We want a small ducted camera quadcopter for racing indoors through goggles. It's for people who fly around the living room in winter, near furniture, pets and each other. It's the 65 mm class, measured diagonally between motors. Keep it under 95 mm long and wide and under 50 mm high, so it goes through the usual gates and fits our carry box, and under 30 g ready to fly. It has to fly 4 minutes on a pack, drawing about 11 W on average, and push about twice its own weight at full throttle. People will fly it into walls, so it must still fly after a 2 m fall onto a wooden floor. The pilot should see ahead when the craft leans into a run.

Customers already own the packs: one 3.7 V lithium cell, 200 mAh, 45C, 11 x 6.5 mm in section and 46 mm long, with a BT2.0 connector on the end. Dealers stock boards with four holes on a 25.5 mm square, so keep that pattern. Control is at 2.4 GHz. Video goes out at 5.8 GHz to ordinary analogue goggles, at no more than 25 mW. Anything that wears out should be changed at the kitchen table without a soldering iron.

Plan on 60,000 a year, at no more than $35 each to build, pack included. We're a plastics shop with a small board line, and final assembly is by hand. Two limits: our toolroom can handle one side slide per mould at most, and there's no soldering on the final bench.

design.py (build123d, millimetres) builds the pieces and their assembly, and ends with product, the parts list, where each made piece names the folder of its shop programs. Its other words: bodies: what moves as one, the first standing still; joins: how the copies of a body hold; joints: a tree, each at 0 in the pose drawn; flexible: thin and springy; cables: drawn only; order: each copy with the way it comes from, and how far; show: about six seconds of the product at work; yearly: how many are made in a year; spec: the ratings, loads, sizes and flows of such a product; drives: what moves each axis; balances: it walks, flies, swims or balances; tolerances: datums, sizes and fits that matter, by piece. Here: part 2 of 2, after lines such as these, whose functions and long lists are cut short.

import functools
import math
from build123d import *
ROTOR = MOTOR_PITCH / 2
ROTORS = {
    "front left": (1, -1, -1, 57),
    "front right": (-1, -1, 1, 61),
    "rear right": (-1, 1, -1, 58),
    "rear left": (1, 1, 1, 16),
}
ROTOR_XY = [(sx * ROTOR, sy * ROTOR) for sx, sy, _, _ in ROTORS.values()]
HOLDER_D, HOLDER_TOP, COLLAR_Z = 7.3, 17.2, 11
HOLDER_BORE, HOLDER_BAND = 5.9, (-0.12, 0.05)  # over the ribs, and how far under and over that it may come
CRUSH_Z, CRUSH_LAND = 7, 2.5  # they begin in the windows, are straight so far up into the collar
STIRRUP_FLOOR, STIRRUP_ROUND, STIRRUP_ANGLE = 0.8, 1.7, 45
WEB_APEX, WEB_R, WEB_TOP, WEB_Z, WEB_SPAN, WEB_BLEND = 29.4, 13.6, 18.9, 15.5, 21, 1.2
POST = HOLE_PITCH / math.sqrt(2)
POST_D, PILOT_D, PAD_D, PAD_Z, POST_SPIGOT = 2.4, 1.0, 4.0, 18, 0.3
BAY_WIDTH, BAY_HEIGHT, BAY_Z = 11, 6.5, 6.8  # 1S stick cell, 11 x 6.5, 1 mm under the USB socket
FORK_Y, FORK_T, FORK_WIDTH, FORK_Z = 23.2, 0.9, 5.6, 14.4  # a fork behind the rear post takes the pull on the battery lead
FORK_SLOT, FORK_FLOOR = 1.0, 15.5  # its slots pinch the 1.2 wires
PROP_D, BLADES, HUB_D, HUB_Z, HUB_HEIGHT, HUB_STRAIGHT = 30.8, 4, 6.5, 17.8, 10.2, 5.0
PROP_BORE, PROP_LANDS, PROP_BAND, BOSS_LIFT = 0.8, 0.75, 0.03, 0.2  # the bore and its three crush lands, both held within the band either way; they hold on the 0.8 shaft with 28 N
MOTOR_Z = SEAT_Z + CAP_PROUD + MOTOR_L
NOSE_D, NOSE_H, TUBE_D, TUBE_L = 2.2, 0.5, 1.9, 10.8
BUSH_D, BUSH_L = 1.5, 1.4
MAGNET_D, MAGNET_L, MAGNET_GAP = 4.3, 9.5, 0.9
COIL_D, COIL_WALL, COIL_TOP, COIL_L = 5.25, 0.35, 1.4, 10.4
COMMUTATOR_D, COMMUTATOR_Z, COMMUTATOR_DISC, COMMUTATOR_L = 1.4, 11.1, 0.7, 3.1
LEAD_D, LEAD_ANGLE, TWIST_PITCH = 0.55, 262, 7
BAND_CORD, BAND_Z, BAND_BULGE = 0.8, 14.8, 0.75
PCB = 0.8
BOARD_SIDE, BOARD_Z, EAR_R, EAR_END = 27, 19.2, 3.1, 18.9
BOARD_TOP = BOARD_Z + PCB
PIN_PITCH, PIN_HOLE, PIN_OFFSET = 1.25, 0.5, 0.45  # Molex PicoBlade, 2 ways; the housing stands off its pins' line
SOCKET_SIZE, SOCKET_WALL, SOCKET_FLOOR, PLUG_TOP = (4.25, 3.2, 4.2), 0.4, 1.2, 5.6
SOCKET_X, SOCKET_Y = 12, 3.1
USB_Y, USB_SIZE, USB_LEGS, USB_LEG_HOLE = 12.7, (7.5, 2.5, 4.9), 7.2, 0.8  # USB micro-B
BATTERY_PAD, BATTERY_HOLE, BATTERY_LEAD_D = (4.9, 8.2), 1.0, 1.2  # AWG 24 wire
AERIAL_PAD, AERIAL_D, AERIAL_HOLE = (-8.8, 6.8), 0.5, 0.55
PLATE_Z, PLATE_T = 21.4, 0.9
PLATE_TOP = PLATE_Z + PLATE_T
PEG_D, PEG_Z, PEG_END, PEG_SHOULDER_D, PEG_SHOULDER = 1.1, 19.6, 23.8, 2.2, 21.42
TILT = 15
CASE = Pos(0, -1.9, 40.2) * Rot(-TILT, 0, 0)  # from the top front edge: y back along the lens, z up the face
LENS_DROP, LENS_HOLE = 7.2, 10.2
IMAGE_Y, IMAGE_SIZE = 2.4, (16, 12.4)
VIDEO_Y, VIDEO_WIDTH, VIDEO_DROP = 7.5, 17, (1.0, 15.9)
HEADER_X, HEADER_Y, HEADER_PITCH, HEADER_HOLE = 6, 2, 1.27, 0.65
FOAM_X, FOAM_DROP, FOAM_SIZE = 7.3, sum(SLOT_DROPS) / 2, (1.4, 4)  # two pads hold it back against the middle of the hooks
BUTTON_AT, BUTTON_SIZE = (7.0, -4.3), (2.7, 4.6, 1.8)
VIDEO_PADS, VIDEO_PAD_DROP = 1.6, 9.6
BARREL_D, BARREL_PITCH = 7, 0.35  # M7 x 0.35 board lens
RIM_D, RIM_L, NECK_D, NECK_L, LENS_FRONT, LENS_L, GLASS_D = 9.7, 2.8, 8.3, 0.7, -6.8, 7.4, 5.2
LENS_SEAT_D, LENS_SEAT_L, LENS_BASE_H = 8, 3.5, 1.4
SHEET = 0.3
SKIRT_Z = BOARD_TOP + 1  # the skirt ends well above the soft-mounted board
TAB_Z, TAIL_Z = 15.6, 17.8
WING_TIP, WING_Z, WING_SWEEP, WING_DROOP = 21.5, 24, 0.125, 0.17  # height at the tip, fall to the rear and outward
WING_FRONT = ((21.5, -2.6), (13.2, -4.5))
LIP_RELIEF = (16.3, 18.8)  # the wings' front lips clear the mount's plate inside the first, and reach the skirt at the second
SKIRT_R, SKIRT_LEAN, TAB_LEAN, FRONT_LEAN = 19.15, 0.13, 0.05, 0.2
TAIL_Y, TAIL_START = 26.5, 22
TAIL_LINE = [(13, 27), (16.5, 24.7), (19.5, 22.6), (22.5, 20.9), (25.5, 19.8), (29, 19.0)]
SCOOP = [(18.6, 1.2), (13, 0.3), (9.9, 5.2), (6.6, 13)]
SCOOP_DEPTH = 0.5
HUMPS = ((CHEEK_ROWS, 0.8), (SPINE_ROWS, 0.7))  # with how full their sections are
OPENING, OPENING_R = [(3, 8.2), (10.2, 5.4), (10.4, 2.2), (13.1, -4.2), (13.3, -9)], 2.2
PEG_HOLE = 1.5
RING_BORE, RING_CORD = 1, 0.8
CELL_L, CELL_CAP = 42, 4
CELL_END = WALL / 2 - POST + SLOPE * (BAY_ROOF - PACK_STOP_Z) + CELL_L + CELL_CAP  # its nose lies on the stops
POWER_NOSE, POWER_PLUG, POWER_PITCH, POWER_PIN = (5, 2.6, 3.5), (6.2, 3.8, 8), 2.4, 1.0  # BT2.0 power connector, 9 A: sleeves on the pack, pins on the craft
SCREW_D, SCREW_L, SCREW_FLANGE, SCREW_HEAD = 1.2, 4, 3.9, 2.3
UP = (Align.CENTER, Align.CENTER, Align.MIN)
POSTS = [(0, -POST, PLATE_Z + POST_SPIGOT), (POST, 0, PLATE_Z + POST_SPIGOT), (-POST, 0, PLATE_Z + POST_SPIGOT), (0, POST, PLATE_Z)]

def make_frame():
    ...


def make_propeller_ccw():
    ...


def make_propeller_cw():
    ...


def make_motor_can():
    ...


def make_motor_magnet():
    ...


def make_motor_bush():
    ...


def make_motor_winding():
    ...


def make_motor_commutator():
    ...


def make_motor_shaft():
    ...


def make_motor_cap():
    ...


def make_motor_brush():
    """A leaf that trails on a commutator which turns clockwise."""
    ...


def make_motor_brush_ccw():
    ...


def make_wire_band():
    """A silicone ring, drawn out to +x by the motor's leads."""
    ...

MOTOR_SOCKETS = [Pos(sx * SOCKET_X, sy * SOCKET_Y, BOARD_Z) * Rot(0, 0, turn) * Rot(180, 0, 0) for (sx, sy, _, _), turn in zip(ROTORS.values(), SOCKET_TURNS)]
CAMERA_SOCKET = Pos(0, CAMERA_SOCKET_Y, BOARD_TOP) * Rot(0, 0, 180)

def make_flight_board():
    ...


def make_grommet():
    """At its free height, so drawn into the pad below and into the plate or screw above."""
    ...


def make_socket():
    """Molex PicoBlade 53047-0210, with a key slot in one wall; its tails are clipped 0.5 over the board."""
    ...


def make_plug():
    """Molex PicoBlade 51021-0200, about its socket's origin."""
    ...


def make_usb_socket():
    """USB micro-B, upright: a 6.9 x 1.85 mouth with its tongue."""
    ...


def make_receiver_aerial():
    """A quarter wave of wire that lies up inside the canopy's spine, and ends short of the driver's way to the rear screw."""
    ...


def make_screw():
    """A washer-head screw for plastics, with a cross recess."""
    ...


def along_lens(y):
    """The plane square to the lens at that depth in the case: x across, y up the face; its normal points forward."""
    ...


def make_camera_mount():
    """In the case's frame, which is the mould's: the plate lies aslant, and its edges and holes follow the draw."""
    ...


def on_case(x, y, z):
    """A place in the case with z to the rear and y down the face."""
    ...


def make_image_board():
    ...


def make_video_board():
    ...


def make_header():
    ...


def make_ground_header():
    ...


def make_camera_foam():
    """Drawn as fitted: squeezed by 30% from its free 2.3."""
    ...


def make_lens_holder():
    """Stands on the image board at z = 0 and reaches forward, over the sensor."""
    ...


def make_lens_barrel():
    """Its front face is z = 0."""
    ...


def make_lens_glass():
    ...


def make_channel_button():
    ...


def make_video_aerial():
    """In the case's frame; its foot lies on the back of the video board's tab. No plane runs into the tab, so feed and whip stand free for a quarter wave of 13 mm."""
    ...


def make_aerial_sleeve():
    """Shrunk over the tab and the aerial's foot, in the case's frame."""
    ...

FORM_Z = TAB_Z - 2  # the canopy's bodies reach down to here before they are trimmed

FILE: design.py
def hump(rows, inset, fullness):
    """A rounded ridge along y: the spine or the cheeks beside it."""
    sections = []
    for k, (y, crest, half, foot) in enumerate(rows):
        before, after = rows[max(k - 1, 0)], rows[min(k + 1, len(rows) - 1)]
        crest -= inset * math.hypot(1, (after[1] - before[1]) / (after[0] - before[0]))
        half -= inset * 1.1
        low, high = foot - 0.5 * (crest - foot) - 1, crest - foot
        side = [(half * 1.12, low), (half, foot), (half * fullness, foot + 0.62 * high), (half * fullness * 0.58, foot + 0.91 * high)]
        with BuildSketch(along_lens(y)) as section:
            with BuildLine():
                arch = Spline(*side, (0, crest), *[(-x, z) for x, z in reversed(side)], tangents=((-0.1, 1), (-0.1, -1)))
                Polyline(arch @ 1, (-half * 1.12, FORM_Z + 1), (half * 1.12, FORM_Z + 1), arch @ 0)
            make_face()
        sections.append(section.sketch)
    with BuildPart() as ridge:
        loft(sections)
    return ridge.part


def skirt_outline(z, inset=0.0):
    """The canopy's outline at height z: wings, the bays for the rear ducts, and the tail."""
    drop = WING_Z - z
    tip, radius = WING_TIP + TAB_LEAN * drop - inset, SKIRT_R - SKIRT_LEAN * drop + inset
    (x0, y0), (x1, y1) = WING_FRONT
    front = lambda x: y0 + (y1 - y0) * (x - x0) / (x1 - x0) - FRONT_LEAN * drop + inset
    bay = (tip, ROTOR - math.sqrt(radius ** 2 - (ROTOR - tip) ** 2))
    waist = (ROTOR - radius / math.sqrt(2),) * 2
    tail = (ROTOR - math.sqrt(radius ** 2 - (ROTOR - TAIL_START) ** 2), TAIL_START)
    with BuildSketch(Plane.XY.offset(z)) as outline:
        with BuildLine():
            Polyline((-tip, front(tip)), (-9, front(9)), (9, front(9)), (tip, front(tip)))
            for side in (1, -1):
                Line((side * tip, front(tip)), (side * bay[0], bay[1]))
                ThreePointArc(*[(side * x, y) for x, y in (bay, waist, tail)])
            end = TAIL_Y + SKIRT_LEAN * drop - inset
            Spline(tail, (0.5 * tail[0], end - 1), (0, end), (-0.5 * tail[0], end - 1), (-tail[0], tail[1]), tangents=((-0.05, 1), (-0.05, -1)))
        make_face()
        fillet([v for v in outline.vertices() if abs(v.X) > tip - 0.01], 0.9 - inset)
    return outline.sketch


def wing_plane(side, lower):
    normal = Vector(side * WING_DROOP, WING_SWEEP, 1).normalized()
    return Plane((side * WING_TIP, 0, WING_Z), z_dir=normal).offset(-lower)


def scoop(inset):
    """The shallow step along the back of the left wing; it runs out toward the tip."""
    plane = wing_plane(1, inset)
    with BuildPart() as step:
        for lift, spread in ((-SCOOP_DEPTH, 0.45), (SCOOP_DEPTH, -0.45)):
            out, run_out = spread - inset * 0.4, SCOOP[0][0] - 2.5 * spread + inset * 0.2
            corners = [(run_out, SCOOP[0][1] + out), *[(x + out, y + out) for x, y in SCOOP[1:]], (SCOOP[-1][0] + 4, 16), (run_out, 9)]
            with BuildSketch(Plane.XY.offset(lift)):
                Polygon(*[tuple(plane.to_local_coords(Vector(x, y, WING_Z - WING_SWEEP * y - WING_DROOP * (x - WING_TIP))))[:2] for x, y in corners], align=None)
        loft(ruled=True)
    return plane.location * step.part


@functools.cache
def canopy_body(inset):
    """The solid under the canopy's outer skin, or with an inset under its inner skin."""
    with BuildPart() as deck:
        loft([skirt_outline(z, inset) for z in (FORM_Z - inset, 29)], ruled=True)
        for side in (1, -1):
            split(bisect_by=wing_plane(side, inset), keep=Keep.BOTTOM)
        with BuildSketch(Plane.YZ):
            with BuildLine():
                line = Spline(*[(y, z - 1.15 * inset) for y, z in TAIL_LINE])
                Polyline(line @ 1, (TAIL_LINE[-1][0], 30), (TAIL_LINE[0][0], 30), line @ 0)
            make_face()
        extrude(amount=WING_TIP, both=True, mode=Mode.SUBTRACT)
        step = scoop(inset)
        add([step, step.mirror(Plane.YZ)], mode=Mode.SUBTRACT)
        for rows, fullness in HUMPS:
            add(hump(rows, inset, fullness))
    return deck.part


def below_trim():
    """All that lies under the canopy's lower edge: it dips at the tabs and at the tail, and rises over the mount's plate."""
    with BuildPart() as below:
        with BuildSketch(Plane.XZ):
            Polygon((-40, 0), (40, 0), (40, TAB_Z), (WING_TIP - 0.4, TAB_Z), (WING_TIP - 2.2, SKIRT_Z), (2.2 - WING_TIP, SKIRT_Z),
                    (0.4 - WING_TIP, TAB_Z), (-40, TAB_Z), align=None)
        extrude(amount=45, both=True)
        with BuildSketch(Plane.YZ):
            Polygon((POST + 1.5, SKIRT_Z), (TAIL_START + 1.5, TAIL_Z), (45, TAIL_Z), (45, SKIRT_Z), align=None)
        extrude(amount=40, both=True, mode=Mode.SUBTRACT)
        with BuildSketch(Plane.XZ):
            Polygon((0, SKIRT_Z), (LIP_RELIEF[1], SKIRT_Z), (LIP_RELIEF[0], PLATE_TOP + 0.2), (0, PLATE_TOP + 0.2), align=None)
            mirror(about=Plane.YZ)
        extrude(amount=POST)
    return below.part


def opening_outline():
    with BuildSketch() as outline:
        Polygon(*[(-x, y) for x, y in OPENING[::-1]], *OPENING, align=None)
        fillet([v for v in outline.vertices() if v.Y > OPENING[-1][1] + 0.1], OPENING_R)
    return outline.sketch


@functools.cache
def make_canopy():
    with BuildPart() as canopy:
        add(canopy_body(0))
        add(canopy_body(SHEET), mode=Mode.SUBTRACT)
        add(below_trim(), mode=Mode.SUBTRACT)
        extrude(opening_outline(), amount=45, dir=(0, 0, 1), mode=Mode.SUBTRACT)
        for side in (1, -1):
            with Locations(Pos(side * WING_TIP, 0, PEG_Z) * Rot(0, 90, 0)):
                Cylinder(PEG_HOLE / 2, 2, mode=Mode.SUBTRACT)
    return canopy.part


def make_canopy_ring():
    with BuildPart() as ring:
        Torus((RING_BORE + RING_CORD) / 2, RING_CORD / 2)
    return ring.part


# ================================================================ battery
def pack_length(y0, y1, end):
    """A length of the stick pack, chamfered at its first (0) or last (-1) end."""
    with BuildPart() as stick:
        with BuildSketch(Plane.XZ.offset(-y1)):
            RectangleRounded(BAY_WIDTH, BAY_HEIGHT, 1.0)
        extrude(amount=y1 - y0)
        chamfer(stick.edges().group_by(Axis.Y)[end], 0.6)
    return stick.part


def make_battery():
    return pack_length(-CELL_CAP - CELL_L, -CELL_CAP, 0)


def power_nose():
    """The keyed nose of the pack's connector, from y = 0 to the rear."""
    width, height, length = POWER_NOSE
    with BuildPart() as nose:
        with BuildSketch(Plane.XZ) as section:
            Rectangle(width, height)
            chamfer(section.vertices().group_by(Axis.Y)[-1], 0.7)
        extrude(amount=-length)
        chamfer(nose.edges().group_by(Axis.Y)[-1], 0.2)
    return nose.part


def make_battery_cap():
    """The pack's end, at y = 0. Its live contacts are sleeves, sunk in the nose."""
    with BuildPart() as cap:
        add(pack_length(-CELL_CAP, 0, -1))
        add(power_nose())
        with Locations(Plane.XZ.offset(-POWER_NOSE[2])), GridLocations(POWER_PITCH, 0, 2, 1):
            Cylinder(POWER_PIN / 2, POWER_NOSE[2], align=UP, mode=Mode.SUBTRACT)
    return cap.part


def make_battery_plug():
    """The craft's half, with its mouth at y = 0: two shrouded pins, and a ribbed body to pull it by."""
    width, height, length = POWER_PLUG
    with BuildPart() as plug:
        with BuildSketch(Plane.XZ):
            RectangleRounded(width, height, 0.6)
        extrude(amount=-length)
        add(power_nose(), mode=Mode.SUBTRACT)
        with Locations(Plane.XZ.offset(-POWER_NOSE[2])), GridLocations(POWER_PITCH, 0, 2, 1):
            Cylinder(POWER_PIN / 2, POWER_NOSE[2] - 0.5, align=UP)
        with Locations(Plane.XZ.offset(-length)), GridLocations(POWER_PITCH, 0, 2, 1):
            Cylinder(BATTERY_LEAD_D / 2 + 0.1, 1, align=UP, mode=Mode.SUBTRACT)
        with Locations((0, length - 2.2)), GridLocations(width, 1.2, 2, 3):
            Cylinder(0.3, height, mode=Mode.SUBTRACT)
    return plug.part


# ================================================================ places
MOTORS = [Pos(x, y, MOTOR_Z) * Rot(0, 0, math.degrees(math.atan2(y, x))) for x, y in ROTOR_XY]
BANDS = [Pos(sx * ROTOR, sy * ROTOR, BAND_Z) * Rot(0, 0, math.degrees(math.atan2(sy * math.sin(math.radians(LEAD_ANGLE)), sx * math.cos(math.radians(LEAD_ANGLE)))))
         for sx, sy, _, _ in ROTORS.values()]
BATTERY = Pos(0, CELL_END, BAY_Z + BAY_HEIGHT / 2)
RING_X = WING_TIP + TAB_LEAN * (WING_Z - PEG_Z) + RING_CORD / 2 - 0.1  # squeezed against the tab


def motor_places(hand):
    return [place for place, (_, _, turn, _) in zip(MOTORS, ROTORS.values()) if turn == hand]


def propeller_places(hand):
    return [Pos(sx * ROTOR, sy * ROTOR, HUB_Z) * Rot(0, 0, angle) for sx, sy, turn, angle in ROTORS.values() if turn == hand]


def strand(points, finish, d):
    """A cable on the frame through these points."""
    points = [Vector(p) for p in points]
    ways = [(points[min(k + 1, len(points) - 1)] - points[max(k - 1, 0)]).normalized() for k in range(len(points))]
    return {"d": d, "finish": finish, "through": [["frame", [round(v, 2) for v in p], [round(v, 3) for v in way]] for p, way in zip(points, ways)]}


def plug_mouths(place):
    return [(place * Pos(side * PIN_PITCH / 2, 0, PLUG_TOP - 0.4)).position for side in (1, -1)]


def motor_leads(sx, sy, socket):
    """A twisted pair: out under the end cap, up the holder, under the band, under the duct and up into its plug."""
    polar = lambda r, angle, z: (ROTOR + r * math.cos(math.radians(angle)), ROTOR + r * math.sin(math.radians(angle)), z)
    inward = STIRRUP_ANGLE + 180
    line = Spline(polar(1.2, inward, 1.3), polar(3.0, inward, 1.3), polar(4.9, inward + 3, 3.3), polar(4.5, inward + 15, 8), polar(4.15, LEAD_ANGLE - 3, 12.4),
                  polar(3.98, LEAD_ANGLE, 14.7), polar(4.7, LEAD_ANGLE, 16.25), polar(6.5, LEAD_ANGLE, 16.7), polar(10, LEAD_ANGLE - 1, 14.6), polar(14, LEAD_ANGLE - 3, 13.6),
                  (SOCKET_X + 5.6, SOCKET_Y + 2, 12), (SOCKET_X + 1.9, SOCKET_Y + 0.3, 10.9), (SOCKET_X, SOCKET_Y, 12.8), (SOCKET_X, SOCKET_Y, BOARD_Z - PLUG_TOP + 0.4))
    steps = round(line.length / 1.2)
    across, pair = Vector(1, -1, 0), ([], [])
    for k in range(steps + 1):
        run, way = line.length * k / steps, line % (k / steps)
        across = (across - way * across.dot(way)).normalized()
        twisted = min(max(run - 5, 0), 1.1 * TWIST_PITCH) + min(max(run - 21.5, 0), 1.9 * TWIST_PITCH)  # the pair lies flat at the cap and under the band
        turn = 2 * math.pi * twisted / TWIST_PITCH
        aside = (across * math.cos(turn) + way.cross(across) * math.sin(turn)) * (LEAD_D / 2 + 0.02)
        for points, side in zip(pair, (1, -1)):
            p = line @ (k / steps) + aside * side
            points.append(Vector(sx * p.X, sy * p.Y, p.Z))
    mouths = sorted(plug_mouths(socket), key=lambda mouth: (mouth - pair[0][-2]).length)
    for points, mouth in zip(pair, mouths):
        spread = mouth - points[-1]
        points[-4:] = [p + spread * share for p, share in zip(points[-4:], (0.25, 0.6, 0.9, 1))]
    return [strand(points, "white plastic", LEAD_D) for points in pair]


def battery_lead(side, finish):
    """Up from its plated hole, over past the rear grommet and clear of the board's ear, down through the fork inside the tail, under the web and round into the battery plug."""
    (px, py), x, bend = BATTERY_PAD, side * POWER_PITCH / 2, 3.2 * BATTERY_LEAD_D
    end, level, under = CELL_END + POWER_PLUG[2], BATTERY.position.Z, WEB_Z - BATTERY_LEAD_D / 2 - 0.2
    arch = [(side * (px - a / 60), py + bend * (1 - math.cos(math.radians(a))), BOARD_TOP + 0.2 + bend * math.sin(math.radians(a))) for a in (0, 30, 60, 90)]
    loop = [(x, end + 0.3 + bend * math.sin(math.radians(a)), level + bend * (1 + math.cos(math.radians(a)))) for a in range(0, 181, 30)]
    return strand([(side * px, py, BOARD_Z + 0.2), *arch, (side * 2.9, 15.2, 23.2), (side * 3.1, POST, 22), (side * 1.9, 21, 19.5), (x, FORK_Y, FORK_FLOOR + 1),
                   (x, 26.2, under + 0.1), (x, WEB_APEX, under - 0.1), (x, WEB_APEX + 2.3, under + 0.8), (x, WEB_APEX + 4.7, under + 2.4), *loop,
                   (x, end - 0.9, level)], finish, BATTERY_LEAD_D)


def camera_lead(side, finish):
    """From its pad on the back of the video board, in a loop under the spine, to the plug on the flight board."""
    mouth = next(p for p in plug_mouths(CAMERA_SOCKET) if p.X * side > 0)
    pad = lambda back, up: (CASE * Pos(side * VIDEO_PADS / 2, VIDEO_Y + PCB + back, up - VIDEO_PAD_DROP)).position
    return strand([pad(LEAD_D / 2, 0), pad(0.4, 1.6), pad(1.3, 3.2), pad(3.1, 3.6), (mouth.X, mouth.Y + 1.3, 29.8), (mouth.X, mouth.Y + 0.3, 27.4), mouth], finish, LEAD_D)


def copies(piece, numbers):
    return [f"{piece}-{n}" for n in numbers]


def number_in_hand(name):
    return [other for other in ROTORS if ROTORS[other][2] == ROTORS[name][2]].index(name) + 1


def propeller_copy(name):
    return f"Propeller {'CCW' if ROTORS[name][2] > 0 else 'CW'}-{number_in_hand(name)}"


def motor_piece(part, hand):
    """The parts of the anticlockwise motors are marked CCW."""
    return f"Motor {part} CCW" if hand > 0 else f"Motor {part}"


def motor_copy(part, name):
    return f"{motor_piece(part, ROTORS[name][2])}-{number_in_hand(name)}"


def stator_copies(name):
    n = number_in_hand(name)
    pairs = [copy for part in ("bush", "brush") for copy in copies(motor_piece(part, ROTORS[name][2]), (2 * n - 1, 2 * n))]
    return [*[motor_copy(part, name) for part in ("can", "magnet", "cap")], *pairs]


def rotor_copies(name):
    return [motor_copy(part, name) for part in ("shaft", "winding", "commutator")]


if __name__ == "__main__":
    can, magnet, bush, cap, brush = make_motor_can(), make_motor_magnet(), make_motor_bush(), make_motor_cap(), make_motor_brush()
    shaft, winding, commutator, brush_ccw = make_motor_shaft(), make_motor_winding(), make_motor_commutator(), make_motor_brush_ccw()
    band, grommet, socket, plug = make_wire_band(), make_grommet(), make_socket(), make_plug()
    screw, foam, ring = make_screw(), make_camera_foam(), make_canopy_ring()
    assembly = Compound(children=[
        Location() * make_frame(),  # Frame-1
        *[place * can for place in motor_places(-1)],  # Motor can
        *[place * Pos(0, 0, -MAGNET_GAP) * magnet for place in motor_places(-1)],  # Motor magnet
        *[place * Pos(0, 0, z) * bush for place in motor_places(-1) for z in (NOSE_H, BUSH_L - TUBE_L)],  # Motor bush
        *[place * cap for place in motor_places(-1)],  # Motor cap
        *[place * Rot(0, 0, turn) * brush for place in motor_places(-1) for turn in (0, 180)],  # Motor brush
        *[place * shaft for place in motor_places(-1)],  # Motor shaft
        *[place * Pos(0, 0, -COIL_TOP) * winding for place in motor_places(-1)],  # Motor winding
        *[place * Pos(0, 0, -COMMUTATOR_Z) * commutator for place in motor_places(-1)],  # Motor commutator
        *[place * can for place in motor_places(1)],  # Motor can CCW
        *[place * Pos(0, 0, -MAGNET_GAP) * magnet for place in motor_places(1)],  # Motor magnet CCW
        *[place * Pos(0, 0, z) * bush for place in motor_places(1) for z in (NOSE_H, BUSH_L - TUBE_L)],  # Motor bush CCW
        *[place * cap for place in motor_places(1)],  # Motor cap CCW
        *[place * Rot(0, 0, turn) * brush_ccw for place in motor_places(1) for turn in (0, 180)],  # Motor brush CCW
        *[place * shaft for place in motor_places(1)],  # Motor shaft CCW
        *[place * Pos(0, 0, -COIL_TOP) * winding for place in motor_places(1)],  # Motor winding CCW
        *[place * Pos(0, 0, -COMMUTATOR_Z) * commutator for place in motor_places(1)],  # Motor commutator CCW
        *[place * make_propeller_cw() for place in propeller_places(-1)],  # Propeller CW
        *[place * make_propeller_ccw() for place in propeller_places(1)],  # Propeller CCW
        *[place * band for place in BANDS],  # Wire band
        Pos(0, 0, BOARD_Z) * make_flight_board(),  # Flight board-1
        *[Pos(x, y, PAD_Z) * grommet for x, y, _ in POSTS],  # Grommet
        *[place * socket for place in (*MOTOR_SOCKETS, CAMERA_SOCKET)],  # Socket
        *[place * plug for place in (*MOTOR_SOCKETS, CAMERA_SOCKET)],  # Plug
        Pos(0, USB_Y, BOARD_Z) * Rot(180, 0, 0) * make_usb_socket(),  # USB socket-1
        Pos(*AERIAL_PAD, BOARD_Z) * make_receiver_aerial(),  # Receiver aerial-1
        CASE * make_camera_mount(),  # Camera mount-1
        *[Pos(x, y, PLATE_TOP if top > PLATE_Z else top) * screw for x, y, top in POSTS],  # Screw
        on_case(0, IMAGE_Y, -LENS_DROP) * make_image_board(),  # Image board-1
        on_case(0, VIDEO_Y, -LENS_DROP) * make_video_board(),  # Video board-1
        on_case(-HEADER_X, IMAGE_Y + PCB, -LENS_DROP - HEADER_Y) * make_header(),  # Header-1
        on_case(HEADER_X, IMAGE_Y + PCB, -LENS_DROP - HEADER_Y) * make_ground_header(),  # Ground header-1
        *[on_case(side * FOAM_X, IMAGE_Y, -FOAM_DROP) * foam for side in (1, -1)],  # Camera foam
        on_case(0, IMAGE_Y, -LENS_DROP) * make_lens_holder(),  # Lens holder-1
        on_case(0, LENS_FRONT, -LENS_DROP) * make_lens_barrel(),  # Lens barrel-1
        on_case(0, LENS_FRONT, -LENS_DROP) * make_lens_glass(),  # Lens glass-1
        on_case(BUTTON_AT[0], VIDEO_Y + PCB, BUTTON_AT[1]) * make_channel_button(),  # Channel button-1
        CASE * make_video_aerial(),  # Video aerial-1
        CASE * make_aerial_sleeve(),  # Aerial sleeve-1
        Location() * make_canopy(),  # Canopy-1
        *[Pos(side * RING_X, 0, PEG_Z) * Rot(0, 90, 0) * ring for side in (1, -1)],  # Canopy ring
        BATTERY * make_battery(),  # Battery-1
        BATTERY * make_battery_cap(),  # Battery cap-1
        BATTERY * make_battery_plug(),  # Battery plug-1
    ])

FOUR = range(1, 5)
MOTOR = {hand: f"coreless motor 6 x 15, {word}, shaft 0.8, 3.7 V, 14000 rpm/V, 0.7 ohm, 1.6 A running" for hand, word in ((-1, "clockwise"), (1, "anticlockwise"))}
# part of a motor: material, finish, grams
MOTOR_PARTS = {
    "can": ("steel, nickel plated", "nickel", 0.62),
    "magnet": ("NdFeB magnet", "steel", 0.66),
    "bush": ("sintered bronze", "bronze", 0.01),
    "cap": ("PA6", "#18224a plastic", 0.05),
    "brush": ("silver alloy", "silver", 0.002),
    "shaft": ("stainless steel", "steel", 0.08),
    "winding": ("copper", "copper", 0.22),
    "commutator": ("PA6 with silver segments", "brass", 0.03),
}
PACK = "lithium polymer stick cell 1S, 3.7 V, 200 mAh, 45C, BT2.0 socket"
LENS = "board lens M7 x 0.35, f 2.1 mm, 120 degrees"
MOTOR_KT, MOTOR_AMPS, MOTOR_RPM = 0.00068, (1.0, 1.6), 36000  # N m an ampere; rated and full-throttle current; speed at full throttle with these blades
CELL_VOLTS, MOTOR_KV = 3.7, 14000
WINDING_OHMS = (CELL_VOLTS - MOTOR_RPM / MOTOR_KV) / MOTOR_AMPS[1]

ABOVE, BELOW, BEHIND = [0, 0, 1], [0, 0, -1], [0, 1, 0]
CASE_BACK, CASE_UP = [0, math.cos(math.radians(TILT)), -math.sin(math.radians(TILT))], [0, math.sin(math.radians(TILT)), math.cos(math.radians(TILT))]
CASE_FRONT = [-v for v in CASE_BACK]


def spin(*turns):
    """How far each rotor has turned, each its own way."""
    return {name: ROTORS[name][2] * 360 * n for name, n in zip(ROTORS, turns)}


product = {
    "name": "Ducted micro FPV quadcopter, 65 mm",
    "yearly": 60000,
    "pieces": {
        "Frame": {"folder": "frame", "material": "PP", "finish": "#161616 plastic"},
        "Propeller CW": {"folder": "propeller_cw", "material": "PA6", "finish": "#101010 plastic"},
        "Propeller CCW": {"folder": "propeller_ccw", "material": "PA6", "finish": "#101010 plastic"},
        "Camera mount": {"folder": "camera_mount", "material": "PA6", "finish": "#1a1a1a plastic"},
        "Canopy": {"folder": "canopy", "material": "PC", "finish": "#08080a plastic", "flexible": True},
        "Flight board": {"folder": "flight_board", "material": "FR4", "finish": "black plastic"},
        "Image board": {"folder": "image_board", "material": "FR4", "finish": "black plastic"},
        "Video board": {"folder": "video_board", "material": "FR4", "finish": "black plastic"},
        **{motor_piece(part, hand): {"bought": MOTOR[hand], "material": material, "finish": finish, "grams": grams}
           for hand in MOTOR for part, (material, finish, grams) in MOTOR_PARTS.items()},
        "Wire band": {"bought": "silicone ring 6 x 0.8, clear", "material": "silicone", "finish": "#e4e4e0 plastic", "grams": 0.02},
        "Grommet": {"bought": "silicone damping grommet for a 3.3 mm hole, 0.8 mm board", "material": "silicone", "finish": "black rubber", "grams": 0.03},
        "Socket": {"bought": "Molex PicoBlade 53047-0210 socket, 2 ways, 1.25 mm", "material": "PA6", "finish": "white plastic", "grams": 0.06},
        "Plug": {"bought": "Molex PicoBlade 51021-0200 plug, 2 ways, 1.25 mm, 2 A on AWG 28", "material": "PA6", "finish": "#f1ecdc plastic", "grams": 0.05},
        "USB socket": {"bought": "USB micro-B socket, upright", "material": "steel, tin plated", "finish": "steel", "grams": 0.25},
        "Receiver aerial": {"bought": "2.4 GHz wire aerial, 31 mm", "material": "copper wire in pvc", "finish": "grey plastic", "grams": 0.02, "flexible": True},
        "Screw": {"bought": "washer-head screw for plastics 1.2 x 4, cross recess", "material": "steel", "finish": "blackened steel", "grams": 0.07,
                  "threads": [{"male": True, "d": SCREW_D, "pitch": -0.4, "from": [0, 0, 0], "to": [0, 0, -SCREW_L]}]},
        "Header": {"bought": "board stacking pin header 1 x 3, 1.27 mm", "material": "PA6 with brass pins", "finish": "black plastic", "grams": 0.07},
        "Ground header": {"bought": "board stacking pin header 1 x 2, 1.27 mm", "material": "PA6 with brass pins", "finish": "black plastic", "grams": 0.05},
        "Camera foam": {"bought": "self-adhesive foam pad 4 x 1.4 x 2.3", "material": "foam", "finish": "black rubber", "grams": 0.002},
        "Lens holder": {"bought": "board lens holder M7 x 0.35", "material": "ABS", "finish": "black plastic", "grams": 0.08,
                        "threads": [{"male": False, "d": BARREL_D, "pitch": BARREL_PITCH, "from": [0, 0, -LENS_SEAT_L], "to": [0, 0, -1]}]},
        "Lens barrel": {"bought": LENS, "material": "aluminium", "finish": "#0c0c0c plastic", "grams": 0.65,
                        "threads": [{"male": True, "d": BARREL_D, "pitch": BARREL_PITCH, "from": [0, 0, RIM_L + NECK_L], "to": [0, 0, LENS_L]}]},
        "Lens glass": {"bought": LENS, "material": "glass", "finish": "clear", "grams": 0.1},
        "Channel button": {"bought": "side-push tact switch 4.6 x 2.7, surface mount", "material": "PA6", "finish": "#e8e2d2 plastic", "grams": 0.04},
        "Video aerial": {"bought": "5.8 GHz whip aerial, 11.5 mm", "material": "copper wire in pvc", "finish": "white plastic", "grams": 0.05},
        "Aerial sleeve": {"bought": "heat-shrink sleeve 5 mm", "material": "rubber", "finish": "black rubber", "grams": 0.03},
        "Canopy ring": {"bought": f"ORING {RING_BORE}x{RING_CORD}", "finish": "black rubber"},
        "Battery": {"bought": PACK, "material": "foil pouch", "finish": "#2a2a2c plastic", "grams": 5.1},
        "Battery cap": {"bought": PACK, "material": "ABS", "finish": "black plastic", "grams": 0.25},
        "Battery plug": {"bought": "BT2.0 power plug, 2 pins of 1 mm, 9 A, 15 A in bursts", "material": "PA6 with brass pins", "finish": "#f1ecdc plastic", "grams": 0.25},
    },
    "bodies": {"frame": ["Frame-1"], **{f"{name} rotor": [*rotor_copies(name), propeller_copy(name)] for name in ROTORS}},
    "joins": [
        *[[motor_copy("can", name), "Frame-1", "press"] for name in ROTORS],
        *[[propeller_copy(name), motor_copy("shaft", name), "press"] for name in ROTORS],
        *[[f"Wire band-{n}", "Frame-1", "press"] for n in FOUR],  # stretched on, and drawn so
        *[[f"Grommet-{n}", "Flight board-1", "snap"] for n in FOUR],
        *[[copy, "Flight board-1", "solder"] for copy in (*copies("Socket", range(1, 6)), "USB socket-1", "Receiver aerial-1")],
        *[[f"Plug-{n}", f"Socket-{n}", "press"] for n in range(1, 6)],  # crimped on their leads, held by a friction lock, pulled by hand
        *[[header, board, "solder"] for header in ("Header-1", "Ground header-1") for board in ("Image board-1", "Video board-1")],
        ["Channel button-1", "Video board-1", "solder"], ["Video aerial-1", "Video board-1", "solder"],
        ["Aerial sleeve-1", "Video board-1", "press"],  # shrunk on by heat
        *[[copy, "Image board-1", "glue"] for copy in ("Lens holder-1", *copies("Camera foam", (1, 2)))],
        ["Lens glass-1", "Lens barrel-1", "press"],  # a stack of elements behind a retaining ring, sold in the barrel
        ["Lens barrel-1", "Lens holder-1", "glue"],  # a drop locks the focus
        ["Video board-1", "Camera mount-1", "snap"], ["Canopy-1", "Camera mount-1", "snap"],
        *[[f"Canopy ring-{n}", "Camera mount-1", "press"] for n in (1, 2)],  # retainers stretched on the pegs behind the barbs, which seal nothing
        ["Battery-1", "Frame-1", "press"],  # held with 5 N between the strap's legs, its sprung rib and the bridges; it slides out by hand after each flight
        ["Battery cap-1", "Battery-1", "glue"],  # taped on by the pack's maker
        ["Battery plug-1", "Battery cap-1", "press"],  # pulled by hand to switch off
    ],
    "joints": [{"name": name, "type": "hinge", "on": "frame", "moves": f"{name} rotor", "at": [x, y, MOTOR_Z], "axis": ABOVE} for name, (x, y) in zip(ROTORS, ROTOR_XY)],
    "drives": [{"joint": name, "by": [motor_copy("can", name), motor_copy("shaft", name)], "rated": MOTOR_KT * MOTOR_AMPS[0], "peak": MOTOR_KT * MOTOR_AMPS[1],
                "speed": MOTOR_RPM * 6, "brake": False} for name in ROTORS],
    "balances": True,
    # Rails: VBAT, 3.0 to 4.2 V from the cell (9 A): 3 A in a mean flight and 6.7 A at full throttle, by the 9 A plug and the AWG 24 lead to the flight board's planes.
    #        +3V0, 0.1 A, from the flight board's step-up converter (3.9 V, behind F2, 0.5 A) or from USB, and a linear regulator: controller, gyroscope, receiver, lamps.
    #        +3V3, 0.2 A, from a like pair on the video board: transmitter, and by the headers the image sensor. Both converters hold down to 2 V at their inputs.
    # Motors 1 to 4: low-side transistors Q1 to Q4 (5 A, 20 A in pulses) with freewheel diodes, sockets J1 to J4 (2 A), a twisted pair each.
    #        Each runs at 1.6 A at most. Blocked, it would draw 5.2 A at 3.7 V, and draws 4.7 A from a full cell through its source and leads.
    # Protection: the controller reads the whole current at the shunt R7, through two sense tracks, a filter and U6. It ramps each start and holds the sum under 9 A,
    #        and disarms within 20 ms when the sum stands 2 A over what the four throttles ask: a blocked winding warms by 4 K.
    #        The guard U5 reads the same shunt, and cuts logic, motors and camera at 12.5 A or 2.4 V. The 8 A fuse F1 is left for a short on the board.
    #        When the cell rests at 3.3 V, or stays under 3.0 V on load, the controller lands the craft, switches off the camera and sleeps.
    # Camera: VBAT from socket J5, switched by the controller through Q5, by the camera pair. Gyroscope and receiver stand on the flight board, on the controller's SPI bus.
    # USB is reached with the pack drawn out, and then feeds the logic alone: motors and camera stay dead. The TVS array U8 guards its data lines. The pack is charged off the craft.
    # No brakes, encoders or stop button: the transmitter disarms the motors, loss of signal cuts them, and the battery plug isolates all.
    "cables": [
        *[lead for (sx, sy, _, _), place in zip(ROTORS.values(), MOTOR_SOCKETS) for lead in motor_leads(sx, sy, place)],
        battery_lead(1, "white plastic"), battery_lead(-1, "black plastic"),
        camera_lead(1, "red plastic"), camera_lead(-1, "black plastic"),
    ],
    "order": [
        {"put": ["Frame-1"]},
        *[{"put": [*stator_copies(name), *rotor_copies(name)], "from": ABOVE, "travel": 25} for name in ROTORS],  # each motor's lead and plug go first, through the bore
        {"put": copies("Wire band", FOUR), "from": BELOW, "travel": 17},
        {"group": "flight board", "steps": [
            {"put": ["Flight board-1"]},
            {"put": [*copies("Socket", FOUR), "USB socket-1"], "from": BELOW, "travel": 5},
            {"put": ["Socket-5", "Receiver aerial-1"], "from": ABOVE, "travel": 5},
            *[{"put": [f"Grommet-{n}"], "from": [x / POST, y / POST, 0], "travel": 5} for n, (x, y, _) in enumerate(POSTS, 1)]]},
        {"put": ["@flight board"], "from": ABOVE, "travel": 15},  # the battery lead is pressed into its fork
        {"put": ["Screw-4"], "from": ABOVE, "travel": 25},
        {"put": copies("Plug", FOUR), "from": BELOW, "travel": 16},
        {"group": "camera", "steps": [
            {"put": ["Image board-1"]},
            {"put": ["Header-1", "Ground header-1"], "from": CASE_BACK, "travel": 4},
            {"put": ["Lens holder-1", *copies("Camera foam", (1, 2))], "from": CASE_FRONT, "travel": 4},
            {"put": ["Lens barrel-1", "Lens glass-1"], "from": CASE_FRONT, "travel": 5},
            {"put": ["Video board-1"], "from": CASE_BACK, "travel": 4},
            {"put": ["Channel button-1", "Video aerial-1"], "from": CASE_BACK, "travel": 4},
            {"put": ["Aerial sleeve-1"], "from": CASE_UP, "travel": 9}]},
        {"group": "head", "steps": [{"put": ["Camera mount-1"]}, {"put": ["@camera"], "from": CASE_BACK, "travel": 20}]},
        {"put": ["@head"], "from": ABOVE, "travel": 20},
        {"put": copies("Screw", (1, 2, 3)), "from": ABOVE, "travel": 20},
        {"put": ["Plug-5"], "from": ABOVE, "travel": 4},
        {"put": [propeller_copy(name) for name in ROTORS], "from": ABOVE, "travel": 12},
        {"put": ["Canopy-1"], "from": [0, 0.7, 0.7], "travel": 30},  # its tabs are spread over the pegs by hand
        *[{"put": [f"Canopy ring-{n}"], "from": [side, 0, 0], "travel": 3} for n, side in ((1, 1), (2, -1))],
        {"put": ["Battery-1", "Battery cap-1"], "from": BEHIND, "travel": 70},
        {"put": ["Battery plug-1"], "from": BEHIND, "travel": 6},
    ],
    "show": [
        {"move": spin(1, 1, 1, 1), "seconds": 1},
        {"move": spin(5, 5, 5, 5), "seconds": 1.4, "steady": True},
        {"move": spin(7, 7, 9, 9), "seconds": 1, "steady": True},
        {"move": spin(11, 9, 11, 13), "seconds": 1, "steady": True},
        {"move": spin(13, 13, 13, 17), "seconds": 1, "steady": True},
        {"move": spin(14, 14, 14, 18), "seconds": 1},
    ],
    "tolerances": {
        "Frame": {"features": [{"at": [x, y, COLLAR_Z + CRUSH_LAND], "size": list(HOLDER_BAND)} for x, y in ROTOR_XY]},
        **{f"Propeller {hand}": {"features": [{"at": [0, 0, HUB_STRAIGHT / 2], "d": PROP_BORE, "size": [-PROP_BAND, PROP_BAND]}]} for hand in ("CW", "CCW")},
    },
    "spec": {"size": [82.5, 82.5, None], "grams": 24, "volts": CELL_VOLTS, "watts": 11, "run_hours": 4 / 60},
}
